**Combat robot with a spinning shell, and its pit cart**

**Who and why**
- We stage live robot fights, and build and repair our own machines. We need a super-heavyweight whose whole outer shell spins as the weapon.
- It comes with a wheeled pit cart on which it is moved, guarded and opened between bouts.
- One set a year.

**In the arena**
- Class limit: 154 kg, ready to fight, without the cart.
- Weapon stores at least 12 kJ, reached within 10 s.
- Survives a 30 kN blow on the weapon's rim.
- Drives at 2 m/s or more, for three-minute bouts.
- Steel floor with seams up to 5 mm high, and flying debris.
- The driver can always see which way it faces.

**Safety**
- Battery supply: 48 V nominal at most.
- Loss of radio stops everything. The weapon stands still within 60 s.
- A person can press a stop control at least 150 mm outside the weapon's sweep.
- The weapon can be locked mechanically, and the power isolated, without dismantling.
- In the pit, no sharp edge is open to a passing hand.

**In the pit**
- Robot on cart passes a doorway 1.3 m wide and 2.0 m high.
- One person opens it by at least 150 mm to reach fuses and drive, with no more than 250 N of hand force. There is no crane.
- Handles, and whatever carries the stop control, take 250 N downwards.

**Cost and making**
- Materials and bought parts: under €15,000 for the set.
- Our shop does sheet metal, machining and welding. One machine cannot pay for press dies or moulds; a simple former is the most we can justify.

The designer's answer:

**What the brief asks of the numbers**

1. **Shell size and speed.** The doorway allows 1.3 m, and a guard must fit round the shell. I take a 1,100 mm shell with teeth at 575 mm radius. The rotor comes to about 62 kg and 8 kg m². At 600 rpm it stores ½ × 8 × 62.8² = 15.8 kJ. A 900 mm shell of the same build would have about 3.6 kg m², need 780 rpm for 12 kJ, and leave too little room round an 800 mm chassis.

2. **Load cases.** The worst blow is 30 kN on the rim, 24 mm above the floor. As a square hit on a tooth it is 30 × 0.575 = 17 kN m about the axis. In the pit, 250 N acts on the lever's crossbar or the boom's tip.

**Letting something stand still above a spinning shell**

3. **A fixed hollow spindle.** A shaft turning with the shell would leave nothing fixed above it to show the heading, and would need slip rings. Rollers under the rim would run at 35 m/s; stock guide rollers allow about 15. So the hub turns on two opposed 30210 taper bearings on a fixed 42CrMo4 spindle. The rim blow puts about 52 kN on the lower bearing, against a static rating near 90 kN. The spindle sees about 2.5 kN m there: 2,460,000 / 11,500 mm³ = 214 MPa, against a yield of 500 MPa or more for this steel quenched and tempered.

4. **Mast and boom.** A 32 × 3 mm S355 mast stands in the spindle and bends 75° into a boom that points ahead. A short flag would show the heading too, but the boom also carries the stop button about 200 mm outside the teeth. With 250 N at the tip, 860 mm out, the mast sees 215 N m / 1,815 mm³ = 118 MPa. Its cross holes lie on the neutral axis.

**A shell that hits and can be hit**

5. **Skin.** The cone is 3 mm S355, spun in one piece over a former. Rolled segments would put welded seams where blows land. A 2 mm aluminium liner is riveted behind the slope; steel that thick would add about 8 kg.

6. **Striking edge.** A flat 8 mm ring of wear plate with four teeth is welded under the skirt. At 600 rpm a tooth passes every 25 ms. An opponent closing at 2 m/s moves 50 mm in that time, so the full 20 mm of tooth can bite.

7. **Load path inward.** An aluminium inner ring and a 30 mm deep carrier join cone to hub. The blow tilts the carrier with 30 kN × 0.2 m = 6 kN m; I estimate 150 MPa in its spokes. Six polyethylene blocks stand 15 mm inside the rim ring and catch it if the skin yields. A guide roller, 1 mm clear of the inner ring, steadies a tilted shell.

**Spinning it up, and surviving the stop**

8. **V-belts.** Gears would carry the jolt of each hit into the motor. Three XPZ belts at 360:65 slip first, at an estimated 35 N m on the motor, or 190 N m on the shell. Pulleys 228 mm apart clear each other by 11.5 mm. An idler on the slack spans raises the small pulley's wrap from 99° to 128°.

9. **Motor.** A stock brushed 48 V disc motor gives 15 N m at 120 A: 15 × 5.54 × 0.92 = 76 N m on the shell. Spin-up takes 8 × 62.8 / 76 = 6.6 s if that torque holds. The 160 N m peak reaction is less than the roughly 290 N m with which the tyres resist twisting at 0.7 grip, if the drives hold the wheels.

**Driving under a skirt 20 mm off the floor**

10. **Two wheels, 20:1.** Each 24 V motor gives 3 N m; 3 × 20 × 0.92 = 55 N m at a 200 mm tyre. Both push with 1,100 N, which slips at 0.74 grip. One stage with an 18-tooth module 1.5 pinion would need a gear 540 mm across, so there are two stages, 4:1 and 5:1, in case-hardened steel.

11. **Ball casters.** They hang 6 mm above the floor, so a 5 mm seam under them does not lift the tyres. Resting on one ball, the robot still has about 11 mm under its rim.

12. **Chassis.** An 8 mm aluminium plate, pierced under batteries and wheels, lies on a welded frame of 25 mm steel tube. In steel the plate alone would pass 30 kg before piercing.

**Stopping, locking and isolating**

13. **Two supplies.** Four 12 V lead blocks feed the weapon; a 24 V pack feeds the drive and radio, so weapon current cannot pull the steering down. Stock lead blocks and brushed motors also serve the cost aim.

14. **One contactor.** The stop button or loss of radio drops it. It opens both rails, but for a trickle through the precharge resistors, and puts 0.5 ohm across the weapon motor. The shell's speed then decays with a time constant of about 8 s. A short key locks the shell every 45°; at each position a long key reaches the isolator.

15. **Cables.** The radio loom runs in a groove outside the spindle and enters its bore below the mast's foot, so seating the mast cannot cut it. Power cables stay below the belts. The motor's leads are bowed to follow its tensioning slots.

**Opening it without a crane**

16. **Cart and lever.** A lift table would lift the robot, not open it. A hand lever on two posts hooks the cone at 620 mm from its pivot. Cone and guard weigh 500 N: 500 × 620 / 1,635 = 190 N at the crossbar, plus about 30 N for the lever. Pins hold it at 18°.

17. **Guards.** A wooden lattice rests on the cone. Alone it would cover the rim teeth from above only, so a skirt of bent 3 mm plywood is screwed round its foot, 5 mm outside the teeth and reaching 10 mm below them. The toothed cover slides up the mast and is clamped under a fixed disc, with a plywood ring round its teeth. The disc's edge is plain and rounded, as notches there would lie bare to a hand.

**Making**
- Spun: cone, liner, top collar. Your limit is a simple former; whether one can serve all three shapes is still to be worked out.
- Laser-cut, some folded: wear plate, decks, trays, brackets, bolsters. Gearbox cheeks are then bored on the mill.
- Turned and milled: hub, carrier, pulleys, spindle. Bearing seats on spindle and axles are ground last.
- Hobbed and case-hardened: gears.
- Printed in nylon powder: gear hoods and pans, since moulds are ruled out.
- Sawn and welded: frame, cart, lever.
- Bought: motors, controllers, switchgear, batteries, bearings, belts, tyres, casters.

**Assembly and service**
1. Weld frame, shell, cart and lever.
2. Bolt the base plate to the frame and the spindle to the plate, then fit the bench-built wheel drives.
3. Fit weapon motor and electrics.
4. Lower the hub, set its locknut, lay on the belts, fit the idler and tension.
5. Fit inner ring and top deck, lower the cone and screw down its eight pillars.
6. Set the robot on the cart; add guard, mast and lever. With no crane, its 153 kg need a lifting device, still to be worked out and costed.

To reach the fuses or tension the belts, the pillars come off and the lever raises the cone. To remove the cone altogether, mast and lever must come off first. A new belt needs that, and then the top deck, inner ring and idler off as well.

**Check against the brief**
- 154 kg: to be weighed. The estimate is 152 kg plus 1 kg of cables, a thin margin.
- 12 kJ: met, 15.8 kJ. Within 10 s: to be tested, as torque fades near top speed.
- 30 kN blow: to be tested. Spindle and bearings have margin; skin, welds and roller mounting are unproven.
- 2 m/s: met, 2.4 m/s at 230 rpm.
- Three minutes: to be tested; lead blocks lose capacity at this current.
- 5 mm seams: met for tyre contact, with 1 mm spare; a loaded ball must climb them, which takes a push of about 1.1 times its load, and the jolt at speed is to be tested.
- Flying debris: not shown. Pans close the gears and weapon motor from below, but the 50 mm gap under the toothed cover, four holes in the base plate and the gaps round the wheels are open. Screens for them must be worked out, within the weight left.
- Heading visible: met by the boom.
- 48 V: met, 4 × 12 = 48 V nominal.
- Radio loss: stop provided. Reception under the steel cover is to be tested.
- 60 s stop: met by estimate, about 30 s, with bearing and seal drag ending the run-down.
- Stop control 150 mm clear: met, about 200 mm.
- Lock and isolation: met, every 45°.
- Edges covered: missed at one place. The plywood ring has a 40 mm gap to pass the mast, with only a cord across its mouth, and one tooth of the cover lies bare in it; a plug must fill it. At the rim, the teeth's underside is 20 mm above the robot's floor level and the skirt's lower edge 10 mm, so the skirt hides them from the side; the mast disc's edge is plain and rounded.
- Doorway: met, about 1.18 m wide and 1.70 m high.
- Opening: missed for one person, who cannot hold the crossbar and reach the pins at the pivot, 1.6 m away. The pins must give way to sprung latches, released from the crossbar. Height is met, about 180 mm. Hand force, about 220 N by estimate, is to be measured with skirt and latches on. The skirt weighs 4 N and adds 4 × 620 / 1,635 = 1.5 N at the crossbar; the latches may add at most 28 N, or lifting passes 250 N.
- 250 N loads: met by the mast, 118 MPa, and by the lever when it is down, about 180 MPa in its tubes, both S355. To be tested with the lever held up under the cone's weight, where forks of mild steel would come near yield. They are S355 too, 355 / 235 = 1.5 times as strong, and forks, latches and the mild steel cart posts, which then see about 350 N m / 1,813 mm³ = 193 MPa of 235, must pass that test before anyone reaches under the cone.
- €15,000: not costed. Stock motors, lead blocks, belts and the hand lever serve it; the lifting device adds to the bill. The whole parts list must be priced before release.

The model that follows does not yet have the latches, the gap's plug, the lifting device or the debris screens. The first three protect your crew, so we release nothing for building until all four are in.

design.py (build123d, millimetres) builds the pieces and their assembly, and ends with product, the parts list, where each made piece names the folder of its shop programs. Its other words: bodies: what moves as one, the first standing still; joins: how the copies of a body hold; joints: a tree, each at 0 in the pose drawn; loose: taken away before the rest moves; stops: copies that meet at the end of a range; couples: gears, screws, belts and cables; rolls: how it runs on the floor; cables: drawn only; order: each copy with the way it comes from, and how far; show: about six seconds of the product at work; comes_out: pulls right out; along: threaded on before the wire is fixed; carries: the load of its use; yearly: how many are made in a year; spec: the ratings, loads, sizes and flows of such a product; drives: what moves each axis; tools: tool points with their payload. Part 1 of 5:

FILE: design.py
"""A super-heavyweight shell spinner, in pit trim: on its cart, under its wooden guard, with the toothed cover clamped aloft."""

from contextlib import contextmanager
from functools import cache
from math import acos, asin, atan2, cos, degrees, hypot, radians, sin, sqrt, tan

from build123d import *


# Heights of the robot count from the floor that its wheels fight on; on the cart it stands LIFT higher. Its boom points ahead, to -x.
LIFT = 290

# ---- Shell
RIM_D, TOP_D, OPENING_D = 1100, 500, 400.6
RIM_Z, KNEE_Z, TOP_Z = 20, 40, 320
SKIN, SKIN_RADIUS = 3, 12
SLOPE = degrees(atan2(TOP_Z - KNEE_Z, (RIM_D - TOP_D) / 2))
HOOP_T, HOOP_BORE, HOOP_D = 8, 1070, 1110
LINER_T, LINER_RS, LINER_LIP = 2, (308, 528), 16
COLLAR_T, COLLAR_R = 3, 298
STUDS, STUD_R, STUD_ANGLE, STUD_HOLE, PILLAR_H = 8, 230, 40.5, 12, 50
SLOPE_BOLT_R, SLOPE_BOLT_ANGLE = 283, STUD_ANGLE - 180 / STUDS
EYE_BOLTS = (2, 6)  # the slope bolts that carry the lifting eyes
SEAMS, SEAM_ANGLE, SEAM_RS, SEAM_W, SEAM_T, SEAM_WASHER_R = 4, SLOPE_BOLT_ANGLE, (350, 500), 14, 2, 322
RIM_BOLT_R, RIM_BOLT_ANGLE = 505, SEAM_ANGLE + 14
RIM_TOOTH_R, RIM_TOOTH_ANGLE, RIM_TOOTH_LAND, RIM_TOOTH_SWEEP = 575, SEAM_ANGLE + 8, 5, 30  # one to each seam; their faces lead clockwise, like the cover's
RIVET_ROWS, RIVETS, RIVET_R, RIVET_STEP, RIVET_TWIST, RIVET_GRIP = 16, 7, 352, 27, 3.5, SKIN + LINER_T + 0.1
RIVET_ANGLE = SEAM_ANGLE - 1.5 * RIVET_TWIST  # a seam passes midway between two rivets
RING_BORE, RING_D, RING_WALL_D, RING_FLANGE_D, RING_FOOT_BORE, RING_FLANGE_T, RING_FOOT_T = 390, 400, 404, 484, 336, 10, 10
RING_TOP = TOP_Z - SKIN - COLLAR_T
RING_SCREW_R, RING_SCREWS = 182, 16

# ---- Hub, spindle and belt drive
CARRIER_Z, CARRIER_T, CARRIER_D, CARRIER_R, CARRIER_FLANGE_T, SPOKES = 209, 30, 330, 196, 10, 8
HUB_Z, HUB_D, HUB_FLANGE_D, HUB_FLANGE_T, HUB_TOP, HUB_BOLT_R = 92, 112, 170, 20, 237, 70
TAPER_BORE, TAPER_D, TAPER_W, TAPER_CONE_W, TAPER_CUP_W = 50, 90, 21.75, 20, 17  # bearing 30210
LOWER_BEARING_Z, UPPER_BEARING_Z, SEAL_LAND_D, SEAL_W, LOCKNUT_Z = 104, 218, 60, 8, 239
SPINDLE_FLANGE_D, SPINDLE_FLANGE_T, SPINDLE_BOLTS, SPINDLE_BOLT_R, SPINDLE_BORE = 160, 12, 8, 65, 25
SPINDLE_NECK_D, SPINDLE_TOP, THREAD_Z, THREAD_PITCH, RELIEF_W, RELIEF_D = 45, 300, 236, 1.5, 4, 47.6
LOOM_D, LOOM_BEND, LOOM_GROOVE, LOOM_PORT_ZS, LOOM_SLOT = 5.5, 18, 6.5, (142, 176), 16  # the groove is square, and faces ahead
LOOM_IN_Z, LOOM_IN_ANGLE, LOOM_OUT_Z, LOOM_OUT_ANGLE, LOOM_HOLE = 272, 180, 77, 67.5, 12
BIG_DATUM, SMALL_DATUM, PULLEY_Z, PULLEY_W, PULLEY_WEB, PULLEY_RIM_BORE = 360, 65, 186, 40, 6, 332
GROOVE_W, GROOVE_ABOVE, GROOVE_DEPTH, BELT_H = 8.5, 2, 11, 8  # ISO 4183 groove for SPZ and XPZ belts
GROOVE_ANGLES = {BIG_DATUM: 38, SMALL_DATUM: 34}  # ISO 4183: a belt's flanks close as it bends round a small pulley
GROOVE_ZS = [PULLEY_Z + 8 + 12 * k for k in range(3)]
WEB_Z = CARRIER_Z - PULLEY_WEB
PULLEY_TOP = PULLEY_Z + PULLEY_W
SPOKE_ANGLE = STUD_ANGLE  # wherever the shell is locked, a window stands over the isolator and two slope bolts stand under the hooks
WINDOW_ANGLE = SPOKE_ANGLE + 180 / SPOKES
WINDOW_R, WINDOW_D = 125, 70
LOCK_R, LOCK_ANGLE, LOCK_D, LOCK_HOLE, KEY_HOLE = 68, 315, 10, 12, 16  # the short T-key, dropped through deck and carrier, locks the shell
MOTOR_X, MOTOR_D, MOTOR_L, MOTOR_FACE_Z, MOTOR_SHAFT_D, MOTOR_BOLT_R, MOTOR_PILOT_D = 228, 200, 146, 166, 22, 75, 60
MOTOR_PLATE_T, MOTOR_PLATE_EDGE, POST_D, POST_DX, JACK_L = 8, 14, 22, 80, 40
SLACK_OFF, TAKE_UP = 7, 15  # the motor slides that far in, to lay the belts on, and that far out, to tension them
MOTOR_PLATE_XS = (-POST_DX - TAKE_UP - MOTOR_PLATE_EDGE, POST_DX + SLACK_OFF + MOTOR_PLATE_EDGE)
PULLEY_HUB_Z, PULLEY_HUB_D = 175, 46
IDLER_AT, IDLER_D, IDLER_W, IDLER_ARM_T, IDLER_BUSH_L = (218, -83), 90, 36, 10, 41
IDLER_ARM, IDLER_SCREWS = [(0, 32, 16), (-63, -52, 10), (63, -52, 10)], [(-38, -41), (38, -41)]  # about the idler

# ---- Chassis
FRAME_Z, TUBE, TUBE_WALL, RAIL_Y, RAIL_L, TIE_XS, OUTRIGGER_X = 15, 25, 1.5, 125, 700, (-130, 100), 115
TIE_L = 2 * RAIL_Y - TUBE
BASE_D, BASE_T = 800, 8
BASE_Z = FRAME_Z + TUBE
FLOOR = BASE_Z + BASE_T
RAIL_SCREW_XS, OUTRIGGER_SCREW_Y = (-335, -140, 335), 345
POSTS = [(MOTOR_X + i * POST_DX, j * RAIL_Y) for i in (-1, 1) for j in (-1, 1)]
FRAME_SCREWS = [(x, j * RAIL_Y) for x in RAIL_SCREW_XS for j in (-1, 1)] + [(i * OUTRIGGER_X, j * OUTRIGGER_SCREW_Y) for i in (-1, 1) for j in (-1, 1)]
BALL_X, BALL_D, BALL_Z, BALL_SCREW_Y = 368, 30, 21, 28  # the balls hang 6 above the floor, so the tyres keep their load over a 6 mm seam
BLOCKS, BLOCK_ANGLE, BLOCK_T, BLOCK_RS, BLOCK_WS = 6, 30, 20, (358, HOOP_BORE / 2 - 15), (90, 56)  # at root and tip
BLOCK_SCREW_R, BLOCK_PITCH, BLOCK_PLATE = 379, (18, 62), (36, 82, 2.5)
CASE_WALL, GEAR_WINDOW, GEAR_WINDOW_X, MOTOR_HOLE_D, MOTOR_PAN_T, MOTOR_PAN_SCREW = 2, (180, 38), -34, MOTOR_D + 8, 2.5, 88

# ---- Wheel drives; along an axle, sizes count outward from the robot's middle
WHEEL_D, WHEEL_W, WHEEL_Y, WHEEL_HUB_D, WHEEL_WEB, TYRE_BAND_D = 200, 50, 280, 160, 30, 164
AXLE_Z, AXLE_D, AXLE_COLLAR_D, SPACER_L, END_FLOAT = WHEEL_D / 2, 30, 36, 7, 0.2
MODULE, BACKLASH, AXLE_TEETH, LAY_PINION_TEETH, LAY_TEETH, MOTOR_TEETH = 1.5, 0.12, 90, 18, 80, 20  # 5:1 and 4:1
LAY_X = -MODULE * (AXLE_TEETH + LAY_PINION_TEETH) / 2
DRIVE_X = LAY_X - MODULE * (LAY_TEETH + MOTOR_TEETH) / 2
CHEEK_T, INNER_Y, CAVITY = 15, 175, 42
GEARS_Y = INNER_Y + CHEEK_T
OUTER_Y = GEARS_Y + CAVITY
AXLE_BEARING, LAY_BEARING = (30, 55, 13), (12, 28, 8)  # 6006 and 6001: bore, outside, width
LAY_GEAR_Y, LAY_GEAR_W, LAY_SEAT_D, LAY_PINION_W = GEARS_Y + 1, 14, 16, 22
AXLE_GEAR_W, MOTOR_PINION_Y, MOTOR_PINION_W = 18, GEARS_Y + 0.5, 16
AXLE_GEAR_Y = OUTER_Y - SPACER_L - AXLE_GEAR_W
WHEEL_HUB_Y = OUTER_Y + AXLE_BEARING[2] + SPACER_L
AXLE_END = WHEEL_HUB_Y + WHEEL_WEB - 0.5
GEAR_HOLES, GEAR_HOLE_D, AXLE_GEAR_HOLE_R, LAY_GEAR_HOLE_R, WHEEL_HOLE_D, WHEEL_HOLE_R = 6, 25, 43, 35, 38, 49
DRIVE_D, DRIVE_L, DRIVE_SHAFT_D, DRIVE_PILOT_D, DRIVE_BOLT_R, DRIVE_COUNTERBORE = 79, 102, 12, 35, 25, (10, 5.5)
CHEEK_FOOT = FLOOR - AXLE_Z
CHEEK = [(-200, CHEEK_FOOT, 0), (96, CHEEK_FOOT, 0), (96, -24, 10), (24, 40, 30), (-200, 40, 10)]
CHEEK_PILLARS, CHEEK_SCREW_XS, CHEEK_THREAD = [(-187, -38), (-187, 27), (83, -38)], (-160, -45, 50), 15
SPIGOT_D, SPIGOT_H, CASE_Y = 12, 3, GEARS_Y + CAVITY / 2  # a spigot at each end of a pillar lines up the two cheeks
HOOD = [(-202.5, CHEEK_FOOT), (98.5, CHEEK_FOOT), (98.5, -10, 20), (45, 76, 60), (-120, 76, 60), (-202.5, 44, 12)]
HOOD_W, HOOD_SCREW_XS, HOOD_CLIP_XS, HOOD_CLIP = 48, (HOOD[0][0] - 6, HOOD[1][0] + 6), (-100, 0), (30, 55)
PAN_XS, PAN_WS, PAN_H, PAN_SCREWS = (-102, -58, 58), (46, 43), 14, [(-80, -29), (-80, 29), (64, 0)]  # it narrows between the cheeks' screws
# Parallel keys to DIN 6885: width, height, length, depth in the shaft, depth in the hub
KEY_GEAR, KEY_WHEEL, KEY_LAY, KEY_PINION, KEY_PULLEY = (8, 7, 16, 4, 3.3), (8, 7, 25, 4, 3.3), (5, 5, 12, 3, 2.3), (4, 4, 14, 2.5, 1.8), (6, 6, 36, 3.5, 2.8)
KEY_GEAR_Y, KEY_WHEEL_Y, KEY_LAY_Y = AXLE_GEAR_Y + AXLE_GEAR_W / 2, WHEEL_HUB_Y + WHEEL_WEB / 2, LAY_GEAR_Y + LAY_GEAR_W / 2 - 0.5
KEY_PINION_Y, KEY_PULLEY_Z = MOTOR_PINION_Y + MOTOR_PINION_W / 2 - 0.2, PULLEY_HUB_Z + 2 + KEY_PULLEY[2] / 2  # the pulley's key reaches down under its set screw

# ---- Electrics; a bought unit is length, width, height, and its place is x, y, turn
BATTERY, PACK, TRAY_T, STRAP_W, STRAP_FOOT, STRAP_SCREW = (151, 98, 95), (180, 70, 100), 2, 30, 24.5, 14.5
FOAM_T, PAD_T = 5, 3.5  # the strap squeezes the pad by 30%
BATTERY_PLACES, PACK_PLACE = [(215, -195, 0), (215, 195, 180), (-255, 105, -90), (-255, -105, -90)], (-347, 0, -90)
BATTERY_STUDS, PACK_STUDS, STUD_H = [(60, 33), (-60, 33)], [(-14, 26), (14, 26)], 10  # plus, minus
SHELF_Z, SHELF_T, SHELF_X, SHELF, SHELF_CLEAR_R = FLOOR + 40, 6, -130, (140, 138), 76
SHELF_TOP = SHELF_Z + SHELF_T
BOBBINS = [(x, y) for x in (-163, -100) for y in (-59, 59)]
BOBBIN_D, BOBBIN_H, BOBBIN_STUD, BOBBIN_THREAD = 20, 15, 10, 7  # short and hard, so that a blow does not throw the shelf against its neighbours
BOBBIN_POST_H = SHELF_Z - BOBBIN_H - FLOOR
EAR, EAR_T, FOOT_THREAD = 6, 3, 8  # a unit has two ears for M4 screws; those on the shelf have two threads in their base
FUSE, SWITCH, DRIVER, WEAPON_DRIVER = (46, 18, 38), (90, 46, 38), (60, 66, 56), (110, 80, 80)  # isolator and contactor are of one size
LEAD_FUSE, PRECHARGE, BRAKE, CHARGE, CHARGE_HOLE = (30, 16, 22), (28, 16, 14), (100, 26, 44), (28, 22, 24), 20
POLE_Y, POLE_X, FUSE_X, BAR_SPAN, BAR, BAR_STUD, SMALL_STUD = 31, 14, 15, 22, (16, 3), (8, 16), (4, STUD_H)
ISOLATOR_R, ISOLATOR_BOSS = 152, (20, 48)  # the boss lifts the key's socket clear of the studs
ISOLATOR_PLACE, CONTACTOR_PLACE = (-ISOLATOR_R, 0, 90), (2 * POLE_X + BAR_SPAN - ISOLATOR_R, 0, 90)
FUSE_PLACES = [(-ISOLATOR_R - POLE_X - BAR_SPAN, side * POLE_Y - FUSE_X, 90) for side in (-1, 1)]
LEAD_FUSE_PLACES, PRECHARGE_PLACES = [[(x, side * 57, 0) for side in (-1, 1)] for x in (-132, -76)]
BRAKE_PLACE, CHARGE_PLACE = (103, 0, 90), (-222, 0, 90)
DRIVER_PLACES, WEAPON_DRIVER_PLACE = [(-72, -128, 90), (-72, 128, 90)], (45, -128, 0)
FUSE_STUDS, SMALL_STUDS, BRAKE_STUDS, CHARGE_STUDS = [(-FUSE_X, 0), (FUSE_X, 0)], [(-8, 0), (8, 0)], [(-38, 0), (38, 0)], [(-9, -4), (9, -4), (0, 5)]
ISOLATOR_STUDS = [(side * POLE_Y, end * POLE_X) for side in (-1, 1) for end in (1, -1)]  # in and out of the weapon's pole, then of the drives'
CONTACTOR_STUDS = ISOLATOR_STUDS + [(0, POLE_X), (0, -POLE_X)]  # and the brake's
DRIVER_STUDS, WEAPON_DRIVER_STUDS = [(-20, -23), (20, -23), (-20, 23), (20, 23)], [(-42, 28), (-10, -28), (10, 28), (42, 28)]  # B+, B-, M+, M-
BOARD, BOARD_AT, BOARD_HOLE, BOARD_RISE = (96, 64, 1.6), (45, 128), (43, 27), 10
BOARD_HOLES = [(i * BOARD_HOLE[0], j * BOARD_HOLE[1]) for i in (-1, 1) for j in (-1, 1)]
SIGNAL_EYES, LOOM_EYE, LINK_EYES, CABLE_EYE_H = [(76, 48), (76, -48)], (27, 88), [(352, -60), (352, 60)], 37
CABLE_EYES = [*SIGNAL_EYES, LOOM_EYE, *LINK_EYES]
SOCKETS = {"supply": (-41, 9), "coil": (-41, -9), "receiver": (-18, -25), "left": (8, -25), "weapon": (26, -25), "right": (-22, 25)}

# ---- Fixed top deck, inside the shell's opening
TOP_DECK_Z, TOP_DECK_T, TOP_DECK_R, DECK_DISC_D, DECK_DISC_T = 262, 6, 98, 165, 8
TOP_FLOOR = TOP_DECK_Z + TOP_DECK_T
MAST_COLLAR_Z = TOP_FLOOR + DECK_DISC_T
MAST_COLLAR_D, MAST_COLLAR_T, MAST_BOSS_D, COLLAR_SCREW_R, COLLAR_SCREW_ANGLE, CROSS_BOLT_Z = 104, 5, 70, 43.5, 90, 290
STEADY_D, STEADY_W, STEADY_Z, STEADY_HUB_D, STEADY_ANGLE, STEADY_BUSH_L = 140, 34, 279, 104, 74, 37
STEADY_R = (RING_BORE - STEADY_D) / 2 - 1  # the tyre stands 1 clear of the inner ring, and meets it when a blow tilts the shell
RECEIVER, LAMP, RADIO_SWITCH = (80, 64, 49), (30, 30, 34), (56, 24, 18)
RECEIVER_PLACE, LAMP_PLACE, RADIO_SWITCH_PLACE = (-95, 92, 20), (142, 48, 110), (124, -40, -18)
KEY_ANGLE, KEY_TIP_R, KEY_LIFT, KEY_GRIP, KEY_BAR_D = 160, 158, 150, 55, 12
SHORT_KEY, LONG_KEY = (154, 56), (250, 110)  # from the tip to the middle of the bar, and the bar

# ---- Mast
MAST_D, MAST_WALL, MAST_FOOT_Z, BEND_Z, BEND_R, BEND = 32, 3, 180, 1070, 120, 75
ARM_L, BOOM_L, SPIGOT_L, BOOM_BOLT, KNOB_BACK = 330, 480, 60, 30, 25
KNOB_D, KNOB_T, KNOB_STEM_D, KNOB_H = 90, 20, 28, 45
BUTTON, BUTTON_BACK, BUTTON_PITCH = (50, 32, 40), 105, 17  # the stop button, under the boom behind the knob
LEAD_D, LEAD_HOLE, LEAD_Z, LEAD_ANGLE = 4, 8, 312, 90  # its lead leaves the mast above the socket
DISC_D, DISC_T, DISC_Z, DISC_EDGE, SLITS, SLIT_RS = 650, 2, 965, 0.8, 8, (90, 260)
DISC_COLLAR_D, DISC_COLLAR_H = 45, 28
COVER_D, COVER_T, COVER_HOLE, COVER_TEETH, TOOTH_H = 550, 3, 45, 40, 22
TOOTH_GUARD_D, TOOTH_GUARD_BORE, TOOTH_GUARD_T, REBATE_D = 640, 420, 25, COVER_D + 2
GAP_W, GAP_ANGLE = 40, 90  # the mast passes through the gap when the tooth guard is drawn off
CORD_D, CORD_ANGLES, CORD_PILOT = 4, (-75, GAP_ANGLE + 12), 16  # an elastic cord, hooked on two screws in the rim, closes the gap
CLAMP_ANGLES, CLAMP_PAD, CLAMP_PAD_X, CLAMP_SQUEEZE = (0, 180), (16, 22, 3), -30, 0.3

# ---- Lattice guard
GUARD_T, GUARD_TOP_Z, GUARD_FOOT_Z = 12, 288, 60
GUARD_TOP_RS, GUARD_FOOT_RS = (335, 408), (541.4, 580)
RIBS, RIB_ANGLE, RIB_W, RIB_T = 16, 6.5, 30, 15
SLAT_ROWS, SLAT_W, SLAT_T, SLAT_FIRST, SLAT_STEP, ZIGZAG = 12, 18, 3, 27, 22, 4
GUARD_SLOPE = degrees(atan2(GUARD_TOP_Z - GUARD_FOOT_Z, GUARD_FOOT_RS[1] - GUARD_TOP_RS[1]))
GUARD_SIDE = hypot(GUARD_TOP_Z - GUARD_FOOT_Z, GUARD_FOOT_RS[1] - GUARD_TOP_RS[1])
BRACKET_T, BRACKET_W, BRACKET_TIP_W, BRACKET_LEAF, BRACKET_SCREW = 1, 26, 15, 58, 20
HASP_T, HASP_RISE, HASP_SLOT, HASP_FOOT, HASP_SCREW = 2, 28.8, 16, (340, 366, 90), (353, 32)
PILOT, SCREW_HOLE = 2.1, 3.2
SKIRTS, SKIRT_T, SKIRT_H, SKIRT_SCREW_ANGLES, SKIRT_PILOT = 4, 3, 50, (-43, -22.5, 0, 22.5, 43), 12  # it ends 10 below the rim's teeth

# ---- Cart; its heights count from the pit floor
DECK_XS, DECK_W, DECK_Z, DECK_T, DECK_SKIRT, DECK_RADIUS = (-578, 595), 650, 195, 2, 50, 2
DECK_L, DECK_X = DECK_XS[1] - DECK_XS[0], sum(DECK_XS) / 2
BOLSTER_XS, BOLSTER_W, BOLSTER_H, BOLSTER_L, BOLSTER_T = (-428, 305), 110, 50, 636, 4
CASTER_D, CASTER_W, CASTER_Y, CASTER_TRAIL, CASTER_HOLES, CASTER_PLATE_T = 100, 32, 262, 30, (30, 40), 4
CASTER_H = DECK_Z - DECK_T - BOLSTER_H
BRACE, BRACE_WALL = 40, 2
BRACE_SPANS = [(BOLSTER_XS[0] + BOLSTER_W / 2, BOLSTER_XS[1] - BOLSTER_W / 2), (BOLSTER_XS[1] + BOLSTER_W / 2, DECK_XS[1] - DECK_T)]
BEARER_W, BEARER_SCREW_Y, CRADLE_DEPTH, CRADLE_PLAY = 45, 220, 10, 3
BEARER_X, BEARER_H = OUTRIGGER_X + TUBE / 2 + CRADLE_PLAY + BEARER_W / 2, LIFT + FRAME_Z - DECK_Z + CRADLE_DEPTH
CRADLE_L = 2 * (RAIL_Y + CRADLE_PLAY) + TUBE
SOCKET_D, CART_POST_D, CART_POST_WALL, CART_POST_Y, CART_POST_ZS = 40, 35, 2.3, 300, (100, 630)
CART_POST_X = DECK_XS[1] + SOCKET_D / 2
CART_RAIL, CART_RAIL_ZS, PEG_YS = (25, 6), (325, 572), (-120, -30, 130, 220)
CART_RAIL_L = 2 * CART_POST_Y - CART_POST_D
STEM_D, STEM_WALL, STEM_ZS, STEM_R, STEM_BEND, STEM_L = 30, 2.5, (520, 640), 90, 22, 95
STEM_CAP_T = 3
PIVOT_Z, PIVOT_D, PIVOT_PLATE_T, PIVOT_HEAD_R, PIVOT_PEG = 842, 10, 10, 52, (-22, -101)
LEVER_D, LEVER_WALL, LEVER_RISE, LEVER_RANGE = 32, 1.8, 6.5, 20
LEVER_HOLD, LOCK_PIN_D, LOCK_PIN_AT, LOCK_PIN_L, LOCK_PULL = 18, 8, 42, 40, 30  # two pins hold the lever down, or raised that far
FORK_NOSE, FORK_L, FORK_SLOT, FORK_SLOT_END = 14, 75, 11, 60  # along the lever, sizes count from the pivot
LEVER_END, STUB_D, STUB_SPAN, HOOKS_AT, CROSSBAR_D, CROSSBAR_L = 1550, 28, (1470, 1650), (620, 910), 25, 640
TOW_EYE_AT = (0, 168)
LINK_L, LINK_R, LINK_WIRE, LINK_PLACES = 210, 13, 6, [(320, 205), (320, 275)]  # two links, from the hooks to the lifting eyes, lie on the deck
KEEPER_AT = (480, 240)  # in the pit the cover's eight nuts are kept on a bolt in the deck

LOW, HIGH = (Align.CENTER, Align.CENTER, Align.MIN), (Align.CENTER, Align.CENTER, Align.MAX)
PITCH = {3: 0.5, 4: 0.7, 5: 0.8, 6: 1, 8: 1.25, 10: 1.5, 12: 1.75}
DOWN = Rot(180, 0, 0)


# ================================================================ Sketching helpers

def polar(r, angle):
    return r * cos(radians(angle)), r * sin(radians(angle))


def circle_of(r, count, start=0):
    return [polar(r, start + 360 * k / count) for k in range(count)]


def facing(at, z, x=None):
    """A place whose z axis points along z."""
    return Location(Plane(origin=at, x_dir=x, z_dir=z))


def standing(place, z):
    x, y, turn = place
    return Pos(x, y, z) * Rot(0, 0, turn)


def ears(size, place, reach=EAR):
    """Where the two screws of a unit or a strap lie on the plate that carries it."""
    return [(place[0] + x, place[1] + y) for x, y in circle_of(size[0] / 2 + reach, 2, place[2])]


def feet(size, place):
    """Where the two threads in the base of a unit lie on the shelf."""
    return ears(size, place, -EAR)


def outline(points, plane=Plane.XY):
    """A polygon; a third number rounds that corner."""
    with BuildSketch(plane) as sketch:
        with BuildLine():
            Polyline(*[p[:2] for p in points], close=True)
        make_face()
        for radius in {p[2] for p in points if len(p) > 2 and p[2]}:
            corners = [Vector(p[:2]) for p in points if len(p) > 2 and p[2] == radius]
            fillet([v for v in sketch.vertices() if any((Vector(v) - c).length < 1e-4 for c in corners)], radius)
    return sketch.sketch


def chamfered(profile):
    """The corners (radius, z) of a turned profile of (diameter, z); a third number chamfers that corner."""
    plain, corners = [Vector(p[0] / 2, p[1]) for p in profile], []
    for k, p in enumerate(profile):
        near = (plain[k - 1], plain[(k + 1) % len(plain)])
        corners += [plain[k] + (n - plain[k]).normalized() * p[2] for n in near] if len(p) > 2 else [plain[k]]
    return [(c.X, c.Y) for c in corners]


def half_section(profile):
    return outline(chamfered(profile), Plane.XZ)


def bush(bore, d, z0, z1, edge=0.5):
    """The profile of a plain ring with broken edges."""
    return [(bore, z0, edge), (d, z0, edge), (d, z1, edge), (bore, z1, edge)]


def sheet_section(path, t, radius):
    """The section of bent sheet in the XZ plane. One face follows the path, the metal lies to its left; radius is the inner one."""
    points = [Vector(p) for p in path]
    ways = [(b - a).normalized() for a, b in zip(points, points[1:])]
    near, far = [], []
    for k, p in enumerate(points):
        a, b = ways[max(k - 1, 0)], ways[min(k, len(ways) - 1)]
        q, turn = p + Vector(-a.Y - b.Y, a.X + b.X) * (t / (1 + a.dot(b))), a.cross(b).Z
        bent = abs(turn) > 1e-6
        near.append((p.X, p.Y, bent * (radius + t * (turn > 0))))
        far.append((q.X, q.Y, bent * (radius + t * (turn < 0))))
    return outline(near + far[::-1], Plane.XZ)


def channel(width, height):
    return [(-width / 2, height), (-width / 2, 0), (width / 2, 0), (width / 2, height)]


def tapped(d, depth):
    """A blind tapped hole at the present locations, drilled three pitches deeper."""
    Cylinder(d / 2, depth, align=HIGH, mode=Mode.SUBTRACT)
    Cylinder(round(d - PITCH[d] + 0.01, 1) / 2, depth + 3 * PITCH[d], align=HIGH, mode=Mode.SUBTRACT)


def pocket(d, depth):
    Cylinder(d / 2, depth, align=HIGH, mode=Mode.SUBTRACT)


def keyway(key, bore):
    """The keyway of a hub, on its +x side."""
    Box(bore / 2 + key[4], key[0], 1000, align=(Align.MIN, Align.CENTER, Align.CENTER), mode=Mode.SUBTRACT)


def keyseat(key, shaft, z):
    """The floor of a round-ended keyseat, on a shaft's +x side."""
    with BuildSketch(Plane.YZ.offset(shaft / 2 - key[3])) as sketch:
        with Locations((0, z)):
            SlotOverall(key[2], key[0], rotation=90)
    return sketch.sketch


def teeth(count, z):
    """The outline of a 20 degree involute spur gear, with a tooth on +x."""
    pitch = MODULE * count / 2
    base, tip, root = pitch * cos(radians(20)), pitch + MODULE, pitch - 1.25 * MODULE
    involute = lambda r: degrees(sqrt(max(r * r / base ** 2 - 1, 0)) - acos(min(base / r, 1)))
    half = lambda r: 90 / count - degrees(BACKLASH / 2 / pitch) + involute(pitch) - involute(r)
    start = max(base, root + 0.4)
    flank, foot = (start, (start + tip) / 2, tip), half(start) + degrees(0.35 / root)
    tooth = [Edge.make_line(polar(tip, -half(tip)), polar(tip, half(tip))), Edge.make_line(polar(root, foot), polar(root, 360 / count - foot))]
    for side in (-1, 1):
        tooth += [Edge.make_three_point_arc(*[polar(r, side * half(r)) for r in flank]), Edge.make_line(polar(root, side * foot), polar(start, side * half(start)))]
    with BuildSketch(Plane.XY.offset(z)) as sketch:
        add(Face(Wire([edge.rotate(Axis.Z, 360 * k / count) for k in range(count) for edge in tooth])))
    return sketch.sketch


def make_tube(d, wall, length):
    with BuildPart() as part:
        with BuildSketch():
            Circle(d / 2)
            Circle(d / 2 - wall, mode=Mode.SUBTRACT)
        extrude(amount=length)
    return part.part


def make_turned(profile):
    with BuildPart() as part:
        revolve(half_section(profile), Axis.Z)
    return part.part


# ================================================================ Shell

def cone_z(r):
    return TOP_Z - (r - TOP_D / 2) * tan(radians(SLOPE))


def on_slope(r, angle):
    """A place on the cone's outside: z stands square to it, x runs down the slope."""
    return Rot(0, 0, angle) * Pos(r, 0, cone_z(r)) * Rot(0, SLOPE, 0)


def under_skin(r, depth):
    place = (on_slope(r, 0) * Pos(0, 0, -depth)).position
    return place.X, place.Z


def shoulder(depth):
    """The corner between the flat top and the slope, that far under the outside."""
    return TOP_D / 2 - depth * tan(radians(SLOPE / 2)), TOP_Z - depth


KNEE = (RIM_D / 2 - SKIN, KNEE_Z - SKIN * tan(radians(45 - SLOPE / 2)))
CONE_PATH = [(OPENING_D / 2, TOP_Z - SKIN), shoulder(SKIN), KNEE, (KNEE[0], RIM_Z + HOOP_T)]
COLLAR_PATH = [(OPENING_D / 2, RING_TOP), shoulder(SKIN + COLLAR_T), under_skin(COLLAR_R + 5, SKIN + COLLAR_T)]
LINER_TOP, LINER_FOOT = (under_skin(r, SKIN + LINER_T) for r in LINER_RS)
LINER_PATH = [(LINER_TOP[0] - LINER_LIP, LINER_TOP[1]), LINER_TOP, LINER_FOOT]
STUD_PLACES = [Pos(x, y, TOP_Z) for x, y in circle_of(STUD_R, STUDS, STUD_ANGLE)]
SLOPE_BOLT_PLACES = [on_slope(SLOPE_BOLT_R, SLOPE_BOLT_ANGLE + 360 * k / STUDS) for k in range(STUDS)]
RIVET_PLACES = [on_slope(RIVET_R + RIVET_STEP * j, RIVET_ANGLE + 360 * k / RIVET_ROWS + RIVET_TWIST * j) for k in range(RIVET_ROWS) for j in range(RIVETS)]
SEAM_TURNS = [Rot(0, 0, 360 * k / SEAMS) for k in range(SEAMS)]
SEAM_WASHER_PLACES = [turn * on_slope(SEAM_WASHER_R, SEAM_ANGLE) for turn in SEAM_TURNS]
RIM_BOLT_PLACES = [turn * on_slope(RIM_BOLT_R, RIM_BOLT_ANGLE) for turn in SEAM_TURNS]


def make_cone():
    with BuildPart() as part:
        revolve(sheet_section(CONE_PATH, SKIN, SKIN_RADIUS), Axis.Z)
        with Locations(STUD_PLACES):
            Hole(STUD_HOLE / 2, 10)
        with Locations(SLOPE_BOLT_PLACES + SEAM_WASHER_PLACES + RIM_BOLT_PLACES):
            Hole(5.5, 10)
        with Locations(RIVET_PLACES):
            Hole(2.6, 10)
    return part.part


def make_liner():
    """A spun backing that the rivets hold to the slope; its lip stiffens its upper edge."""
    with BuildPart() as part:
        revolve(sheet_section(LINER_PATH, LINER_T, SKIN_RADIUS - LINER_T), Axis.Z)
        with Locations(SEAM_WASHER_PLACES + RIM_BOLT_PLACES):
            Hole(5.5, 10)
        with Locations(RIVET_PLACES):
            Hole(2.6, 10)
    return part.part


def make_seam_strip():
    with BuildPart() as part:
        with BuildSketch():
            RectangleRounded((SEAM_RS[1] - SEAM_RS[0]) / cos(radians(SLOPE)), SEAM_W, 2)
        extrude(amount=SEAM_T)
    return part.part


def make_top_collar():
    """A spun doubler that spreads the inner ring's load into the skin."""
    with BuildPart() as part:
        revolve(sheet_section(COLLAR_PATH, COLLAR_T, SKIN_RADIUS - COLLAR_T), Axis.Z)
        with Locations(STUD_PLACES):
            Hole(STUD_HOLE / 2, 12)
        with Locations(SLOPE_BOLT_PLACES):
            Hole(5.5, 12)
    return part.part


def make_rim_hoop():
    """The striking edge: a flat ring of wear plate under the skirt, with four teeth that bite 20 deep."""
    r, land = HOOP_D / 2, RIM_TOOTH_LAND
    with BuildSketch() as tooth:
        with BuildLine():
            Polyline(polar(r, RIM_TOOTH_SWEEP), (0, 0), (RIM_TOOTH_R, 0), polar(RIM_TOOTH_R, land))
            ThreePointArc(polar(RIM_TOOTH_R, land), polar((RIM_TOOTH_R + r) / 2, (land + RIM_TOOTH_SWEEP) / 2), polar(r, RIM_TOOTH_SWEEP))
        make_face()
    with BuildPart() as part:
        with BuildSketch() as sketch:
            Circle(r)
            with PolarLocations(0, SEAMS, RIM_TOOTH_ANGLE):
                add(tooth.sketch)
            roots = [Vector(p) for p in circle_of(r, SEAMS, RIM_TOOTH_ANGLE)]
            fillet([v for v in sketch.vertices() if any((Vector(v) - root).length < 0.01 for root in roots)], 6)
            Circle(HOOP_BORE / 2, mode=Mode.SUBTRACT)
        extrude(amount=HOOP_T)
    return part.part


RING_Z = CARRIER_Z + CARRIER_T
INNER_RING = [(2 * CARRIER_R + 0.1, RING_Z - 4, 0.5), (RING_WALL_D, RING_Z - 4, 0.5), (RING_WALL_D, RING_TOP - RING_FLANGE_T, 3), (RING_FLANGE_D, RING_TOP - RING_FLANGE_T, 0.5),
              (RING_FLANGE_D, RING_TOP, 1), (RING_D, RING_TOP), (RING_D, TOP_Z, 0.8), (RING_BORE, TOP_Z, 1.5), (RING_BORE, RING_Z + RING_FOOT_T, 3),
              (RING_FOOT_BORE, RING_Z + RING_FOOT_T, 0.5), (RING_FOOT_BORE, RING_Z, 0.5), (2 * CARRIER_R + 0.1, RING_Z)]
RING_SCREW_PLACES = circle_of(RING_SCREW_R, RING_SCREWS, SPOKE_ANGLE + 180 / RING_SCREWS)
HUB_BOLTS, LOCK_HOLES, WINDOWS = circle_of(HUB_BOLT_R, SPOKES, SPOKE_ANGLE), circle_of(LOCK_R, SPOKES, WINDOW_ANGLE), circle_of(WINDOW_R, SPOKES, WINDOW_ANGLE)


def make_inner_ring():
    """Its lip centres it on the carrier. It keeps the eight studs; with their pillars off, the cone lifts over it and the top deck."""
    with BuildPart() as part:
        revolve(half_section(INNER_RING), Axis.Z)
        with Locations(STUD_PLACES):
            Hole(5)
        with Locations(RING_SCREW_PLACES):
            Hole(4.5)
    return part.part


CARRIER = [(HUB_D, CARRIER_Z, 1), (CARRIER_D, CARRIER_Z, 0.5), (CARRIER_D, RING_Z - CARRIER_FLANGE_T, 2), (2 * CARRIER_R, RING_Z - CARRIER_FLANGE_T, 0.5),
           (2 * CARRIER_R, RING_Z, 0.5), (HUB_D, RING_Z, 0.5)]


def make_carrier():
    """A deep wheel inside the pulley's rim. A blow of 30 kN on the shell's rim tilts it with 6 kN m, and its spokes then bear about 150 MPa."""
    with BuildPart() as part:
        revolve(half_section(CARRIER), Axis.Z)
        for d, points in ((WINDOW_D, WINDOWS), (13, HUB_BOLTS), (LOCK_D, LOCK_HOLES), (8, RING_SCREW_PLACES)):
            with Locations(points):
                Hole(d / 2, TOP_Z)
    return part.part


CUP_SEAT_D = TAPER_D - 0.08  # for the cups of two 30210 bearings, which turn and must stay tight in warm aluminium, and their lip seals
HUB = [(CUP_SEAT_D, HUB_Z, 1), (HUB_D, HUB_Z, 1), (HUB_D, WEB_Z - HUB_FLANGE_T, 4), (HUB_FLANGE_D, WEB_Z - HUB_FLANGE_T, 0.5), (HUB_FLANGE_D, WEB_Z, 0.5), (HUB_D - 0.05, WEB_Z),
       (HUB_D - 0.05, HUB_TOP, 1), (CUP_SEAT_D, HUB_TOP, 1), (CUP_SEAT_D, UPPER_BEARING_Z - TAPER_W), (80, UPPER_BEARING_Z - TAPER_W, 0.5),
       (80, LOWER_BEARING_Z + TAPER_W, 0.5), (CUP_SEAT_D, LOWER_BEARING_Z + TAPER_W)]


def make_hub():
    with BuildPart() as part:
        revolve(half_section(HUB), Axis.Z)
        with Locations(HUB_BOLTS):
            Hole(6, TOP_Z)
        with Locations(LOCK_HOLES):
            Hole(LOCK_D / 2, TOP_Z)
    return part.part


def vee(datum, z, depth):
    """Four corners (diameter, z) of an SPZ section, from its lower outer one round by the root."""
    top, root = datum + 2 * GROOVE_ABOVE, datum + 2 * GROOVE_ABOVE - 2 * depth
    half = lambda d: GROOVE_W / 2 + (d - datum) / 2 * tan(radians(GROOVE_ANGLES[datum] / 2))
    return [(top, z - half(top)), (root, z - half(root)), (root, z + half(root)), (top, z + half(top))]


def grooved(datum):
    d = datum + 2 * GROOVE_ABOVE
    return [(d, PULLEY_Z, 0.5), *[corner for z in GROOVE_ZS for corner in vee(datum, z, GROOVE_DEPTH)], (d, PULLEY_TOP, 0.5)]


SHELL_PULLEY = [(PULLEY_RIM_BORE, PULLEY_Z, 0.5), *grooved(BIG_DATUM), (PULLEY_RIM_BORE, PULLEY_TOP, 0.5), (PULLEY_RIM_BORE, CARRIER_Z),
                (HUB_D, CARRIER_Z, 0.5), (HUB_D, WEB_Z, 1), (PULLEY_RIM_BORE, WEB_Z)]
MOTOR_PULLEY = [(MOTOR_SHAFT_D, PULLEY_HUB_Z, 0.5), (PULLEY_HUB_D, PULLEY_HUB_Z, 0.5), (PULLEY_HUB_D, PULLEY_Z), *grooved(SMALL_DATUM), (MOTOR_SHAFT_D, PULLEY_TOP, 0.5)]
SET_SCREW_Z = (PULLEY_HUB_Z + PULLEY_Z) / 2


def make_shell_pulley():
    """Its web is clamped between the hub's flange and the carrier."""
    with BuildPart() as part:
        revolve(half_section(SHELL_PULLEY), Axis.Z)
        for d, points in ((WINDOW_D, WINDOWS), (13, HUB_BOLTS), (LOCK_D, LOCK_HOLES)):
            with Locations(points):
                Hole(d / 2, TOP_Z)
    return part.part


def make_motor_pulley():
    with BuildPart() as part:
        revolve(half_section(MOTOR_PULLEY), Axis.Z)
        keyway(KEY_PULLEY, MOTOR_SHAFT_D)
        with Locations(facing((PULLEY_HUB_D / 2, 0, SET_SCREW_Z), (1, 0, 0))):
            pocket(6, PULLEY_HUB_D / 2)
    return part.part


def make_toothed_cover():
    """In the fight it is nutted on the eight pillars and turns with the shell; wherever the short key locks it, the long one reaches the isolator."""
    step, tip = 360 / COVER_TEETH, COVER_D / 2
    saw = [p for k in range(COVER_TEETH) for p in ((*polar(tip, k * step), 0.5), (*polar(tip - TOOTH_H, (k - 0.1) * step), 4))[::-1]]
    with BuildPart() as part:
        extrude(outline(saw), COVER_T, dir=(0, 0, 1))
        Hole(COVER_HOLE / 2)
        with PolarLocations(STUD_R, STUDS, STUD_ANGLE):
            Hole(5.5)
        with Locations(LOCK_HOLES):
            Hole(LOCK_HOLE / 2)
        with PolarLocations(ISOLATOR_R, SPOKES, WINDOW_ANGLE):
            Hole(KEY_HOLE / 2)
    return part.part


# ================================================================ Spindle, top deck and mast

MAST_SOCKET_D, CONE_SEAT_D = MAST_D + 0.4, TAPER_BORE - 0.02  # g6: the cones stand still, and slide on and off with the hub
SPINDLE = [(SPINDLE_BORE, FLOOR, 1), (SPINDLE_FLANGE_D, FLOOR, 1), (SPINDLE_FLANGE_D, FLOOR + SPINDLE_FLANGE_T, 1), (SEAL_LAND_D, FLOOR + SPINDLE_FLANGE_T, 4),
           (SEAL_LAND_D, LOWER_BEARING_Z, 1), (CONE_SEAT_D, LOWER_BEARING_Z),
           (CONE_SEAT_D, THREAD_Z - RELIEF_W), (RELIEF_D, THREAD_Z - RELIEF_W), (RELIEF_D, THREAD_Z), (TAPER_BORE, THREAD_Z), (TAPER_BORE, TOP_DECK_Z, 1),
           (SPINDLE_NECK_D - 0.05, TOP_DECK_Z), (SPINDLE_NECK_D - 0.05, SPINDLE_TOP, 1), (MAST_SOCKET_D, SPINDLE_TOP, 1), (MAST_SOCKET_D, MAST_FOOT_Z), (SPINDLE_BORE, MAST_FOOT_Z)]
GROOVE_FLOOR = TAPER_BORE / 2 - LOOM_GROOVE
SEAL_SLEEVE = bush(TAPER_BORE + 0.05, SEAL_LAND_D, UPPER_BEARING_Z, LOCKNUT_Z)
MAST_COLLAR = [(SPINDLE_NECK_D, MAST_COLLAR_Z, 0.5), (MAST_COLLAR_D, MAST_COLLAR_Z, 0.5), (MAST_COLLAR_D, MAST_COLLAR_Z + MAST_COLLAR_T, 2),
               (MAST_BOSS_D, MAST_COLLAR_Z + MAST_COLLAR_T), (MAST_BOSS_D, SPINDLE_TOP, 2), (SPINDLE_NECK_D, SPINDLE_TOP, 0.5)]


def radial(r, angle, z):
    return facing((*polar(r, angle), z), (*polar(1, angle), 0))


def make_spindle():
    """The mast stands in its top. The loom lies in a groove outside, under nut and upper bearing, and enters the bore below the mast's foot."""
    with BuildPart() as part:
        revolve(half_section(SPINDLE), Axis.Z)
        with PolarLocations(SPINDLE_BOLT_R, SPINDLE_BOLTS):
            Hole(6.5)
        with Locations(radial(0, -90, CROSS_BOLT_Z)):
            Hole(5.25, SPINDLE_NECK_D)
        with Locations(radial(SEAL_LAND_D, LOOM_OUT_ANGLE, LOOM_OUT_Z)):
            pocket(LOOM_HOLE, SEAL_LAND_D)
        for floor, end in ((GROOVE_FLOOR, SPINDLE_TOP + LOOM_GROOVE), (0, LOOM_PORT_ZS[1])):
            with BuildSketch(Plane.YZ.offset(-floor)):
                with Locations((0, (LOOM_PORT_ZS[0] + end) / 2)):
                    SlotOverall(end - LOOM_PORT_ZS[0], LOOM_GROOVE, rotation=90)
            extrude(amount=-TAPER_BORE, mode=Mode.SUBTRACT)
    return part.part


def make_seal_sleeve():
    return make_turned(SEAL_SLEEVE)


def make_mast_collar():
    """A set screw, whose tip stands in the spindle's groove, keys the deck whether the mast is in or out."""
    with BuildPart() as part:
        revolve(half_section(MAST_COLLAR), Axis.Z)
        with PolarLocations(COLLAR_SCREW_R, 3, COLLAR_SCREW_ANGLE):
            Hole(3.3, TOP_Z)
        with Locations(radial(MAST_BOSS_D, -90, CROSS_BOLT_Z)):
            pocket(10.5, MAST_BOSS_D)
        with Locations(radial(MAST_BOSS_D, 90, CROSS_BOLT_Z)):
            pocket(10, MAST_BOSS_D)
        with Locations(radial(MAST_BOSS_D, LOOM_IN_ANGLE, CROSS_BOLT_Z)):
            pocket(6, MAST_BOSS_D)
    return part.part


DECK_UNITS = [(RECEIVER, RECEIVER_PLACE), (LAMP, LAMP_PLACE), (RADIO_SWITCH, RADIO_SWITCH_PLACE)]
TOP_DECK_M4 = [p for unit in DECK_UNITS for p in ears(*unit)]


def make_top_deck():
    """Slotted like the disc on it, so that it lifts off and leaves the unplugged loom behind."""
    with BuildPart() as part:
        with BuildSketch():
            Circle(TOP_DECK_R)
            for (x, y), width in ((polar(STEADY_R, STEADY_ANGLE), 60), (RECEIVER_PLACE[:2], 28), (LAMP_PLACE[:2], 28)):
                with Locations((x / 2, y / 2)):
                    SlotCenterToCenter(hypot(x, y), width, rotation=degrees(atan2(y, x)))
            for size, place in DECK_UNITS:
                with Locations(standing(place, 0)):
                    RectangleRounded(size[0] + 4 * EAR + 4, min(size[1] + 4, 56), 8)
            with PolarLocations(STEADY_R, 1, STEADY_ANGLE):
                SlotCenterToCenter(3, 10.4, mode=Mode.SUBTRACT)  # sets the steady wheel's gap
            with PolarLocations(TOP_DECK_R, 1, LOOM_IN_ANGLE):
                Rectangle(2 * TOP_DECK_R, LOOM_SLOT, mode=Mode.SUBTRACT)
        extrude(amount=TOP_DECK_T)
        Hole(SPINDLE_NECK_D / 2 + 0.2)
        with Locations(polar(LOCK_R, LOCK_ANGLE)):
            Hole(LOCK_D / 2)
        with PolarLocations(COLLAR_SCREW_R, 3, COLLAR_SCREW_ANGLE):
            Hole(3)
        with Locations(TOP_DECK_M4):
            Hole(2)
    return part.part


def make_deck_disc():
    """Its slot is the loom's way under the mast collar."""
    with BuildPart() as part:
        with BuildSketch():
            Circle(DECK_DISC_D / 2)
            Circle(SPINDLE_NECK_D / 2 + 0.2, mode=Mode.SUBTRACT)
            with PolarLocations(DECK_DISC_D / 2, 1, LOOM_IN_ANGLE):
                Rectangle(DECK_DISC_D, LOOM_SLOT, mode=Mode.SUBTRACT)
        extrude(amount=DECK_DISC_T)
        with PolarLocations(COLLAR_SCREW_R, 3, COLLAR_SCREW_ANGLE):
            Hole(3.3)
        with Locations(polar(LOCK_R, LOCK_ANGLE)):
            Hole(LOCK_D / 2)
    return part.part


ARM_END = Pos(-BEND_R, 0, BEND_Z) * Rot(0, -BEND, 0) * Pos(BEND_R, 0, ARM_L)  # z runs out along the boom, x is its upper side
BUTTON_ON_BOOM = facing((0, 0, BOOM_L - BUTTON_BACK), (-1, 0, 0), (0, 0, 1))  # on the axis: z points down, x to the tip
BUTTON_SCREWS = [(0, 0), (BUTTON_PITCH, 0)]


def make_mast():
    with BuildPart() as part:
        with BuildLine(Plane.XZ):
            upright = Line((0, MAST_FOOT_Z), (0, BEND_Z))
            bend = JernArc(upright @ 1, upright % 1, BEND_R, BEND)
            PolarLine(bend @ 1, ARM_L, 90 + BEND)
        with BuildSketch(Plane.XY.offset(MAST_FOOT_Z)):
            Circle(MAST_D / 2)
            Circle(MAST_D / 2 - MAST_WALL, mode=Mode.SUBTRACT)
        sweep()
        with Locations(radial(0, -90, CROSS_BOLT_Z)):
            Hole(5.25, MAST_D)
        with Locations(radial(MAST_D, LEAD_ANGLE, LEAD_Z)):
            pocket(LEAD_HOLE, MAST_D)
        with Locations(ARM_END * radial(0, 90, -BOOM_BOLT)):
            Hole(4.25, MAST_D)
    return part.part


def make_boom():
    with BuildPart() as part:
        add(make_tube(MAST_D, MAST_WALL, BOOM_L))
        with Locations(radial(0, 0, BOOM_L - KNOB_BACK)):
            Hole(5.25, MAST_D)
        with Locations([BUTTON_ON_BOOM * Pos(x, y) for x, y in BUTTON_SCREWS]):
            Hole(2.25, MAST_D)
        with Locations(BUTTON_ON_BOOM * Pos(-BUTTON_PITCH, 0, MAST_D)):
            pocket(LEAD_HOLE, MAST_D)
    return part.part


PLUG_D = MAST_D - 2 * MAST_WALL - 0.3
BOOM_SPIGOT = [(19, -SPIGOT_L, 0.3), (PLUG_D, -SPIGOT_L, 1), (PLUG_D, 0), (MAST_D, 0), (MAST_D, 8), (PLUG_D, 8), (PLUG_D, 38, 1), (19, 38, 0.3)]
BOOM_START = ARM_END * Pos(0, 0, BOOM_SPIGOT[4][1])
TIP_KNOB = [(0, 0), (KNOB_STEM_D, 0, 0.5), (KNOB_STEM_D, KNOB_H - KNOB_T), (KNOB_D, KNOB_H - KNOB_T, 4), (KNOB_D, KNOB_H, 4), (0, KNOB_H)]
KNOB_THREAD = 22
DISC_COLLAR = bush(MAST_SOCKET_D, DISC_COLLAR_D, 0, DISC_COLLAR_H)
DISC_SCREWS = [radial(DISC_COLLAR_D / 2, angle, DISC_COLLAR_H - 9) for angle in (180, 90)]


def make_boom_spigot():
    """Welded into the boom, bolted into the mast."""
    with BuildPart() as part:
        revolve(half_section(BOOM_SPIGOT), Axis.Z)
        with Locations(radial(0, 90, -BOOM_BOLT)):
            Hole(4.25, MAST_D)
    return part.part


def make_tip_knob():
    with BuildPart() as part:
        revolve(half_section(TIP_KNOB), Axis.Z)
        with Locations(DOWN):
            tapped(10, KNOB_THREAD)
    return part.part


def make_mast_disc():
    with BuildPart() as part:
        with BuildSketch():
            Circle(DISC_D / 2)
            Circle(MAST_D / 2 + 0.5, mode=Mode.SUBTRACT)
            with PolarLocations(sum(SLIT_RS) / 2, SLITS):
                SlotOverall(SLIT_RS[1] - SLIT_RS[0], 4, mode=Mode.SUBTRACT)
        extrude(amount=DISC_T)
        fillet(part.edges().sort_by(SortBy.LENGTH)[-2:], DISC_EDGE)  # the rim, for a passing hand
    return part.part

def make_disc_collar():
    with BuildPart() as part:
        revolve(half_section(DISC_COLLAR), Axis.Z)
        with Locations(DISC_SCREWS):
            pocket(6, DISC_COLLAR_D / 2)
    return part.part


CORD_SCREWS = [radial(TOOTH_GUARD_D / 2, angle - GAP_ANGLE, -TOOTH_GUARD_T / 2) for angle in CORD_ANGLES]


def make_tooth_guard():
    """The toothed cover lies in its rebate, under the mast disc. Its gap lies along +x."""
    with BuildPart() as part:
        Cylinder(TOOTH_GUARD_D / 2, TOOTH_GUARD_T, align=HIGH)
        Hole(TOOTH_GUARD_BORE / 2)
        pocket(REBATE_D, COVER_T)
        Box(TOOTH_GUARD_D, GAP_W, TOOTH_GUARD_T, align=(Align.MIN, Align.CENTER, Align.MAX), mode=Mode.SUBTRACT)
        with Locations(CORD_SCREWS):
            pocket(PILOT, CORD_PILOT)
    return part.part


# ================================================================ Chassis

def make_square_tube(length, holes=(), side=TUBE, wall=TUBE_WALL):
    """It lies along x. Its screws bear on the upper wall; holes are x, the shank's hole, and the head's way through the lower wall."""
    with BuildPart() as part:
        with BuildSketch(Plane.YZ):
            RectangleRounded(side, side, 2 * wall)
            RectangleRounded(side - 2 * wall, side - 2 * wall, wall, mode=Mode.SUBTRACT)
        extrude(amount=length / 2, both=True)
        for x, d, head in holes:
            with Locations((x, 0)):
                Hole(d / 2)
                pocket(head, side)
    return part.part


RAIL_HOLES = [(x, 6.6, 12) for x in RAIL_SCREW_XS] + [(MOTOR_X + i * POST_DX, 9, 15) for i in (-1, 1)]
OUTRIGGER_HOLES = [(OUTRIGGER_SCREW_Y - 2 * RAIL_Y, 6.6, 12)]


def make_frame_rail():
    return make_square_tube(RAIL_L, RAIL_HOLES)


def make_frame_tie():
    return make_square_tube(TIE_L)


def make_outrigger():
    return make_square_tube(TIE_L, OUTRIGGER_HOLES)


CHEEK_SCREWS = [(x, side * (y + CHEEK_T / 2)) for side in (-1, 1) for y in (INNER_Y, OUTER_Y) for x in CHEEK_SCREW_XS]
STRAP_SCREWS = [p for place in BATTERY_PLACES for p in ears(BATTERY, place, STRAP_SCREW)] + ears(PACK, PACK_PLACE, STRAP_SCREW)
BLOCK_TURNS = [Rot(0, 0, BLOCK_ANGLE + 360 * k / BLOCKS) for k in range(BLOCKS)]
BLOCK_HOLES = [(BLOCK_SCREW_R + i * BLOCK_PITCH[0] / 2, j * BLOCK_PITCH[1] / 2) for i in (-1, 1) for j in (-1, 1)]
BLOCK_SCREWS = [tuple((turn * Pos(x, y)).position)[:2] for turn in BLOCK_TURNS for x, y in BLOCK_HOLES]
HOOD_SCREWS = [(x, side * CASE_Y) for side in (-1, 1) for x in HOOD_SCREW_XS]
MOTOR_PAN_HOLES = [(i * MOTOR_PAN_SCREW, j * MOTOR_PAN_SCREW) for i in (-1, 1) for j in (-1, 1)]
UNDER_SCREWS = [(x, side * CASE_Y + y) for side in (-1, 1) for x, y in PAN_SCREWS] + [(MOTOR_X + x, y) for x, y in MOTOR_PAN_HOLES]
BALL_SCREWS = [(i * BALL_X, j * BALL_SCREW_Y) for i in (-1, 1) for j in (-1, 1)]
UNIT_SCREWS = [p for place in DRIVER_PLACES for p in ears(DRIVER, place)] + ears(WEAPON_DRIVER, WEAPON_DRIVER_PLACE) + ears(BRAKE, BRAKE_PLACE) + ears(CHARGE, CHARGE_PLACE)
BOARD_POSTS = [(BOARD_AT[0] + x, BOARD_AT[1] + y) for x, y in BOARD_HOLES]
BASE_TAPPED = {8: BLOCK_SCREWS, 6: FRAME_SCREWS + STRAP_SCREWS, 5: BALL_SCREWS, 4: UNIT_SCREWS + HOOD_SCREWS + UNDER_SCREWS + CABLE_EYES, 3: BOARD_POSTS}
BASE_DRILLED = {13: circle_of(SPINDLE_BOLT_R, SPINDLE_BOLTS), 9: POSTS + CHEEK_SCREWS, 6.6: BOBBINS}


def make_base_plate():
    with BuildPart() as part:
        with BuildSketch():
            Circle(BASE_D / 2)
            Circle(SPINDLE_BORE / 2, mode=Mode.SUBTRACT)
            with Locations((MOTOR_X, 0)):
                SlotCenterToCenter(2 * SLACK_OFF, MOTOR_HOLE_D, mode=Mode.SUBTRACT)
            with Locations(CHARGE_PLACE[:2]):
                Circle(CHARGE_HOLE / 2, mode=Mode.SUBTRACT)
            with Locations((0, WHEEL_Y), (0, -WHEEL_Y)):
                RectangleRounded(WHEEL_D - 8, WHEEL_W + 10, 5, mode=Mode.SUBTRACT)
            with Locations([(GEAR_WINDOW_X, side * (GEARS_Y + GEAR_WINDOW[1] / 2)) for side in (-1, 1)]):  # the gears dip through
                RectangleRounded(*GEAR_WINDOW, 4, mode=Mode.SUBTRACT)
            with Locations([standing(place, 0) for place in BATTERY_PLACES]):  # lightening, under the trays
                RectangleRounded(BATTERY[0] - 24, BATTERY[1] - 28, 12, mode=Mode.SUBTRACT)
            with Locations([(i * 185, j * 290) for i in (-1, 1) for j in (-1, 1)]):
                RectangleRounded(90, 56, 20, mode=Mode.SUBTRACT)
        extrude(amount=BASE_T)
        for d, points in [*BASE_TAPPED.items(), *BASE_DRILLED.items()]:
            with Locations(points):
                Hole(d / 2)
    return part.part


MOTOR_POST = [(0, 0), (POST_D, 0, 0.5), (POST_D, MOTOR_FACE_Z - FLOOR, 0.5), (0, MOTOR_FACE_Z - FLOOR)]
POST_THREAD = 20


def make_motor_post():
    with BuildPart() as part:
        revolve(half_section(MOTOR_POST), Axis.Z)
        with Locations(DOWN, Pos(0, 0, MOTOR_FACE_Z - FLOOR)):
            tapped(8, POST_THREAD)
    return part.part


JACK_PLACES = [facing((MOTOR_PLATE_XS[1], side * RAIL_Y, MOTOR_PLATE_T / 2), (1, 0, 0)) for side in (-1, 1)]
JACK_THREAD = MOTOR_PLATE_EDGE - 4
IDLER_THREADS = [(IDLER_AT[0] - MOTOR_X + x, IDLER_AT[1] + y) for x, y in IDLER_SCREWS]


def make_motor_plate():
    """It slides on four slots. Two screws in its edge, threaded up to their heads, push on the outer bolts and draw each belt to 350 N a span."""
    with BuildPart() as part:
        with BuildSketch():
            with Locations((sum(MOTOR_PLATE_XS) / 2, 0)):
                RectangleRounded(MOTOR_PLATE_XS[1] - MOTOR_PLATE_XS[0], 2 * (RAIL_Y + MOTOR_PLATE_EDGE), 6)
                with GridLocations(2 * POST_DX, 2 * RAIL_Y, 2, 2):
                    SlotCenterToCenter(SLACK_OFF + TAKE_UP, 9, mode=Mode.SUBTRACT)
            with Locations((0, RAIL_Y + MOTOR_PLATE_EDGE)):
                RectangleRounded(80, 120, 30, mode=Mode.SUBTRACT)
        extrude(amount=MOTOR_PLATE_T)
        Hole(MOTOR_PILOT_D / 2 + 0.2)
        with PolarLocations(MOTOR_BOLT_R, 4, 45):
            Hole(5.5)
        with Locations(IDLER_THREADS):
            Hole(4)
        with Locations(JACK_PLACES):
            pocket(4, JACK_THREAD + 1)
    return part.part


def make_idler_arm():
    """It holds the idler against the backs of the slack spans, and comes off when the belts are changed."""
    with BuildPart() as part:
        extrude(outline(IDLER_ARM), IDLER_ARM_T, dir=(0, 0, 1))
        Hole(5)
        with Locations(IDLER_SCREWS):
            Hole(4.5)
    return part.part


def make_motor_pan():
    """Closes the motor's hole in the base plate; it hangs under z = 0, just above the rails' underside."""
    depth = TUBE - 0.5
    with BuildPart() as part:
        with BuildSketch():
            RectangleRounded(2 * MOTOR_PAN_SCREW + 14, 2 * MOTOR_PAN_SCREW + 14, 7)
        extrude(amount=-EAR_T)
        for width, down, mode in ((MOTOR_HOLE_D + 2 * MOTOR_PAN_T, depth, Mode.ADD), (MOTOR_HOLE_D, depth - MOTOR_PAN_T, Mode.SUBTRACT)):
            with BuildSketch():
                SlotCenterToCenter(2 * SLACK_OFF, width)
            extrude(amount=-down, mode=mode)
        with Locations(MOTOR_PAN_HOLES):
            Hole(2.25)
    return part.part
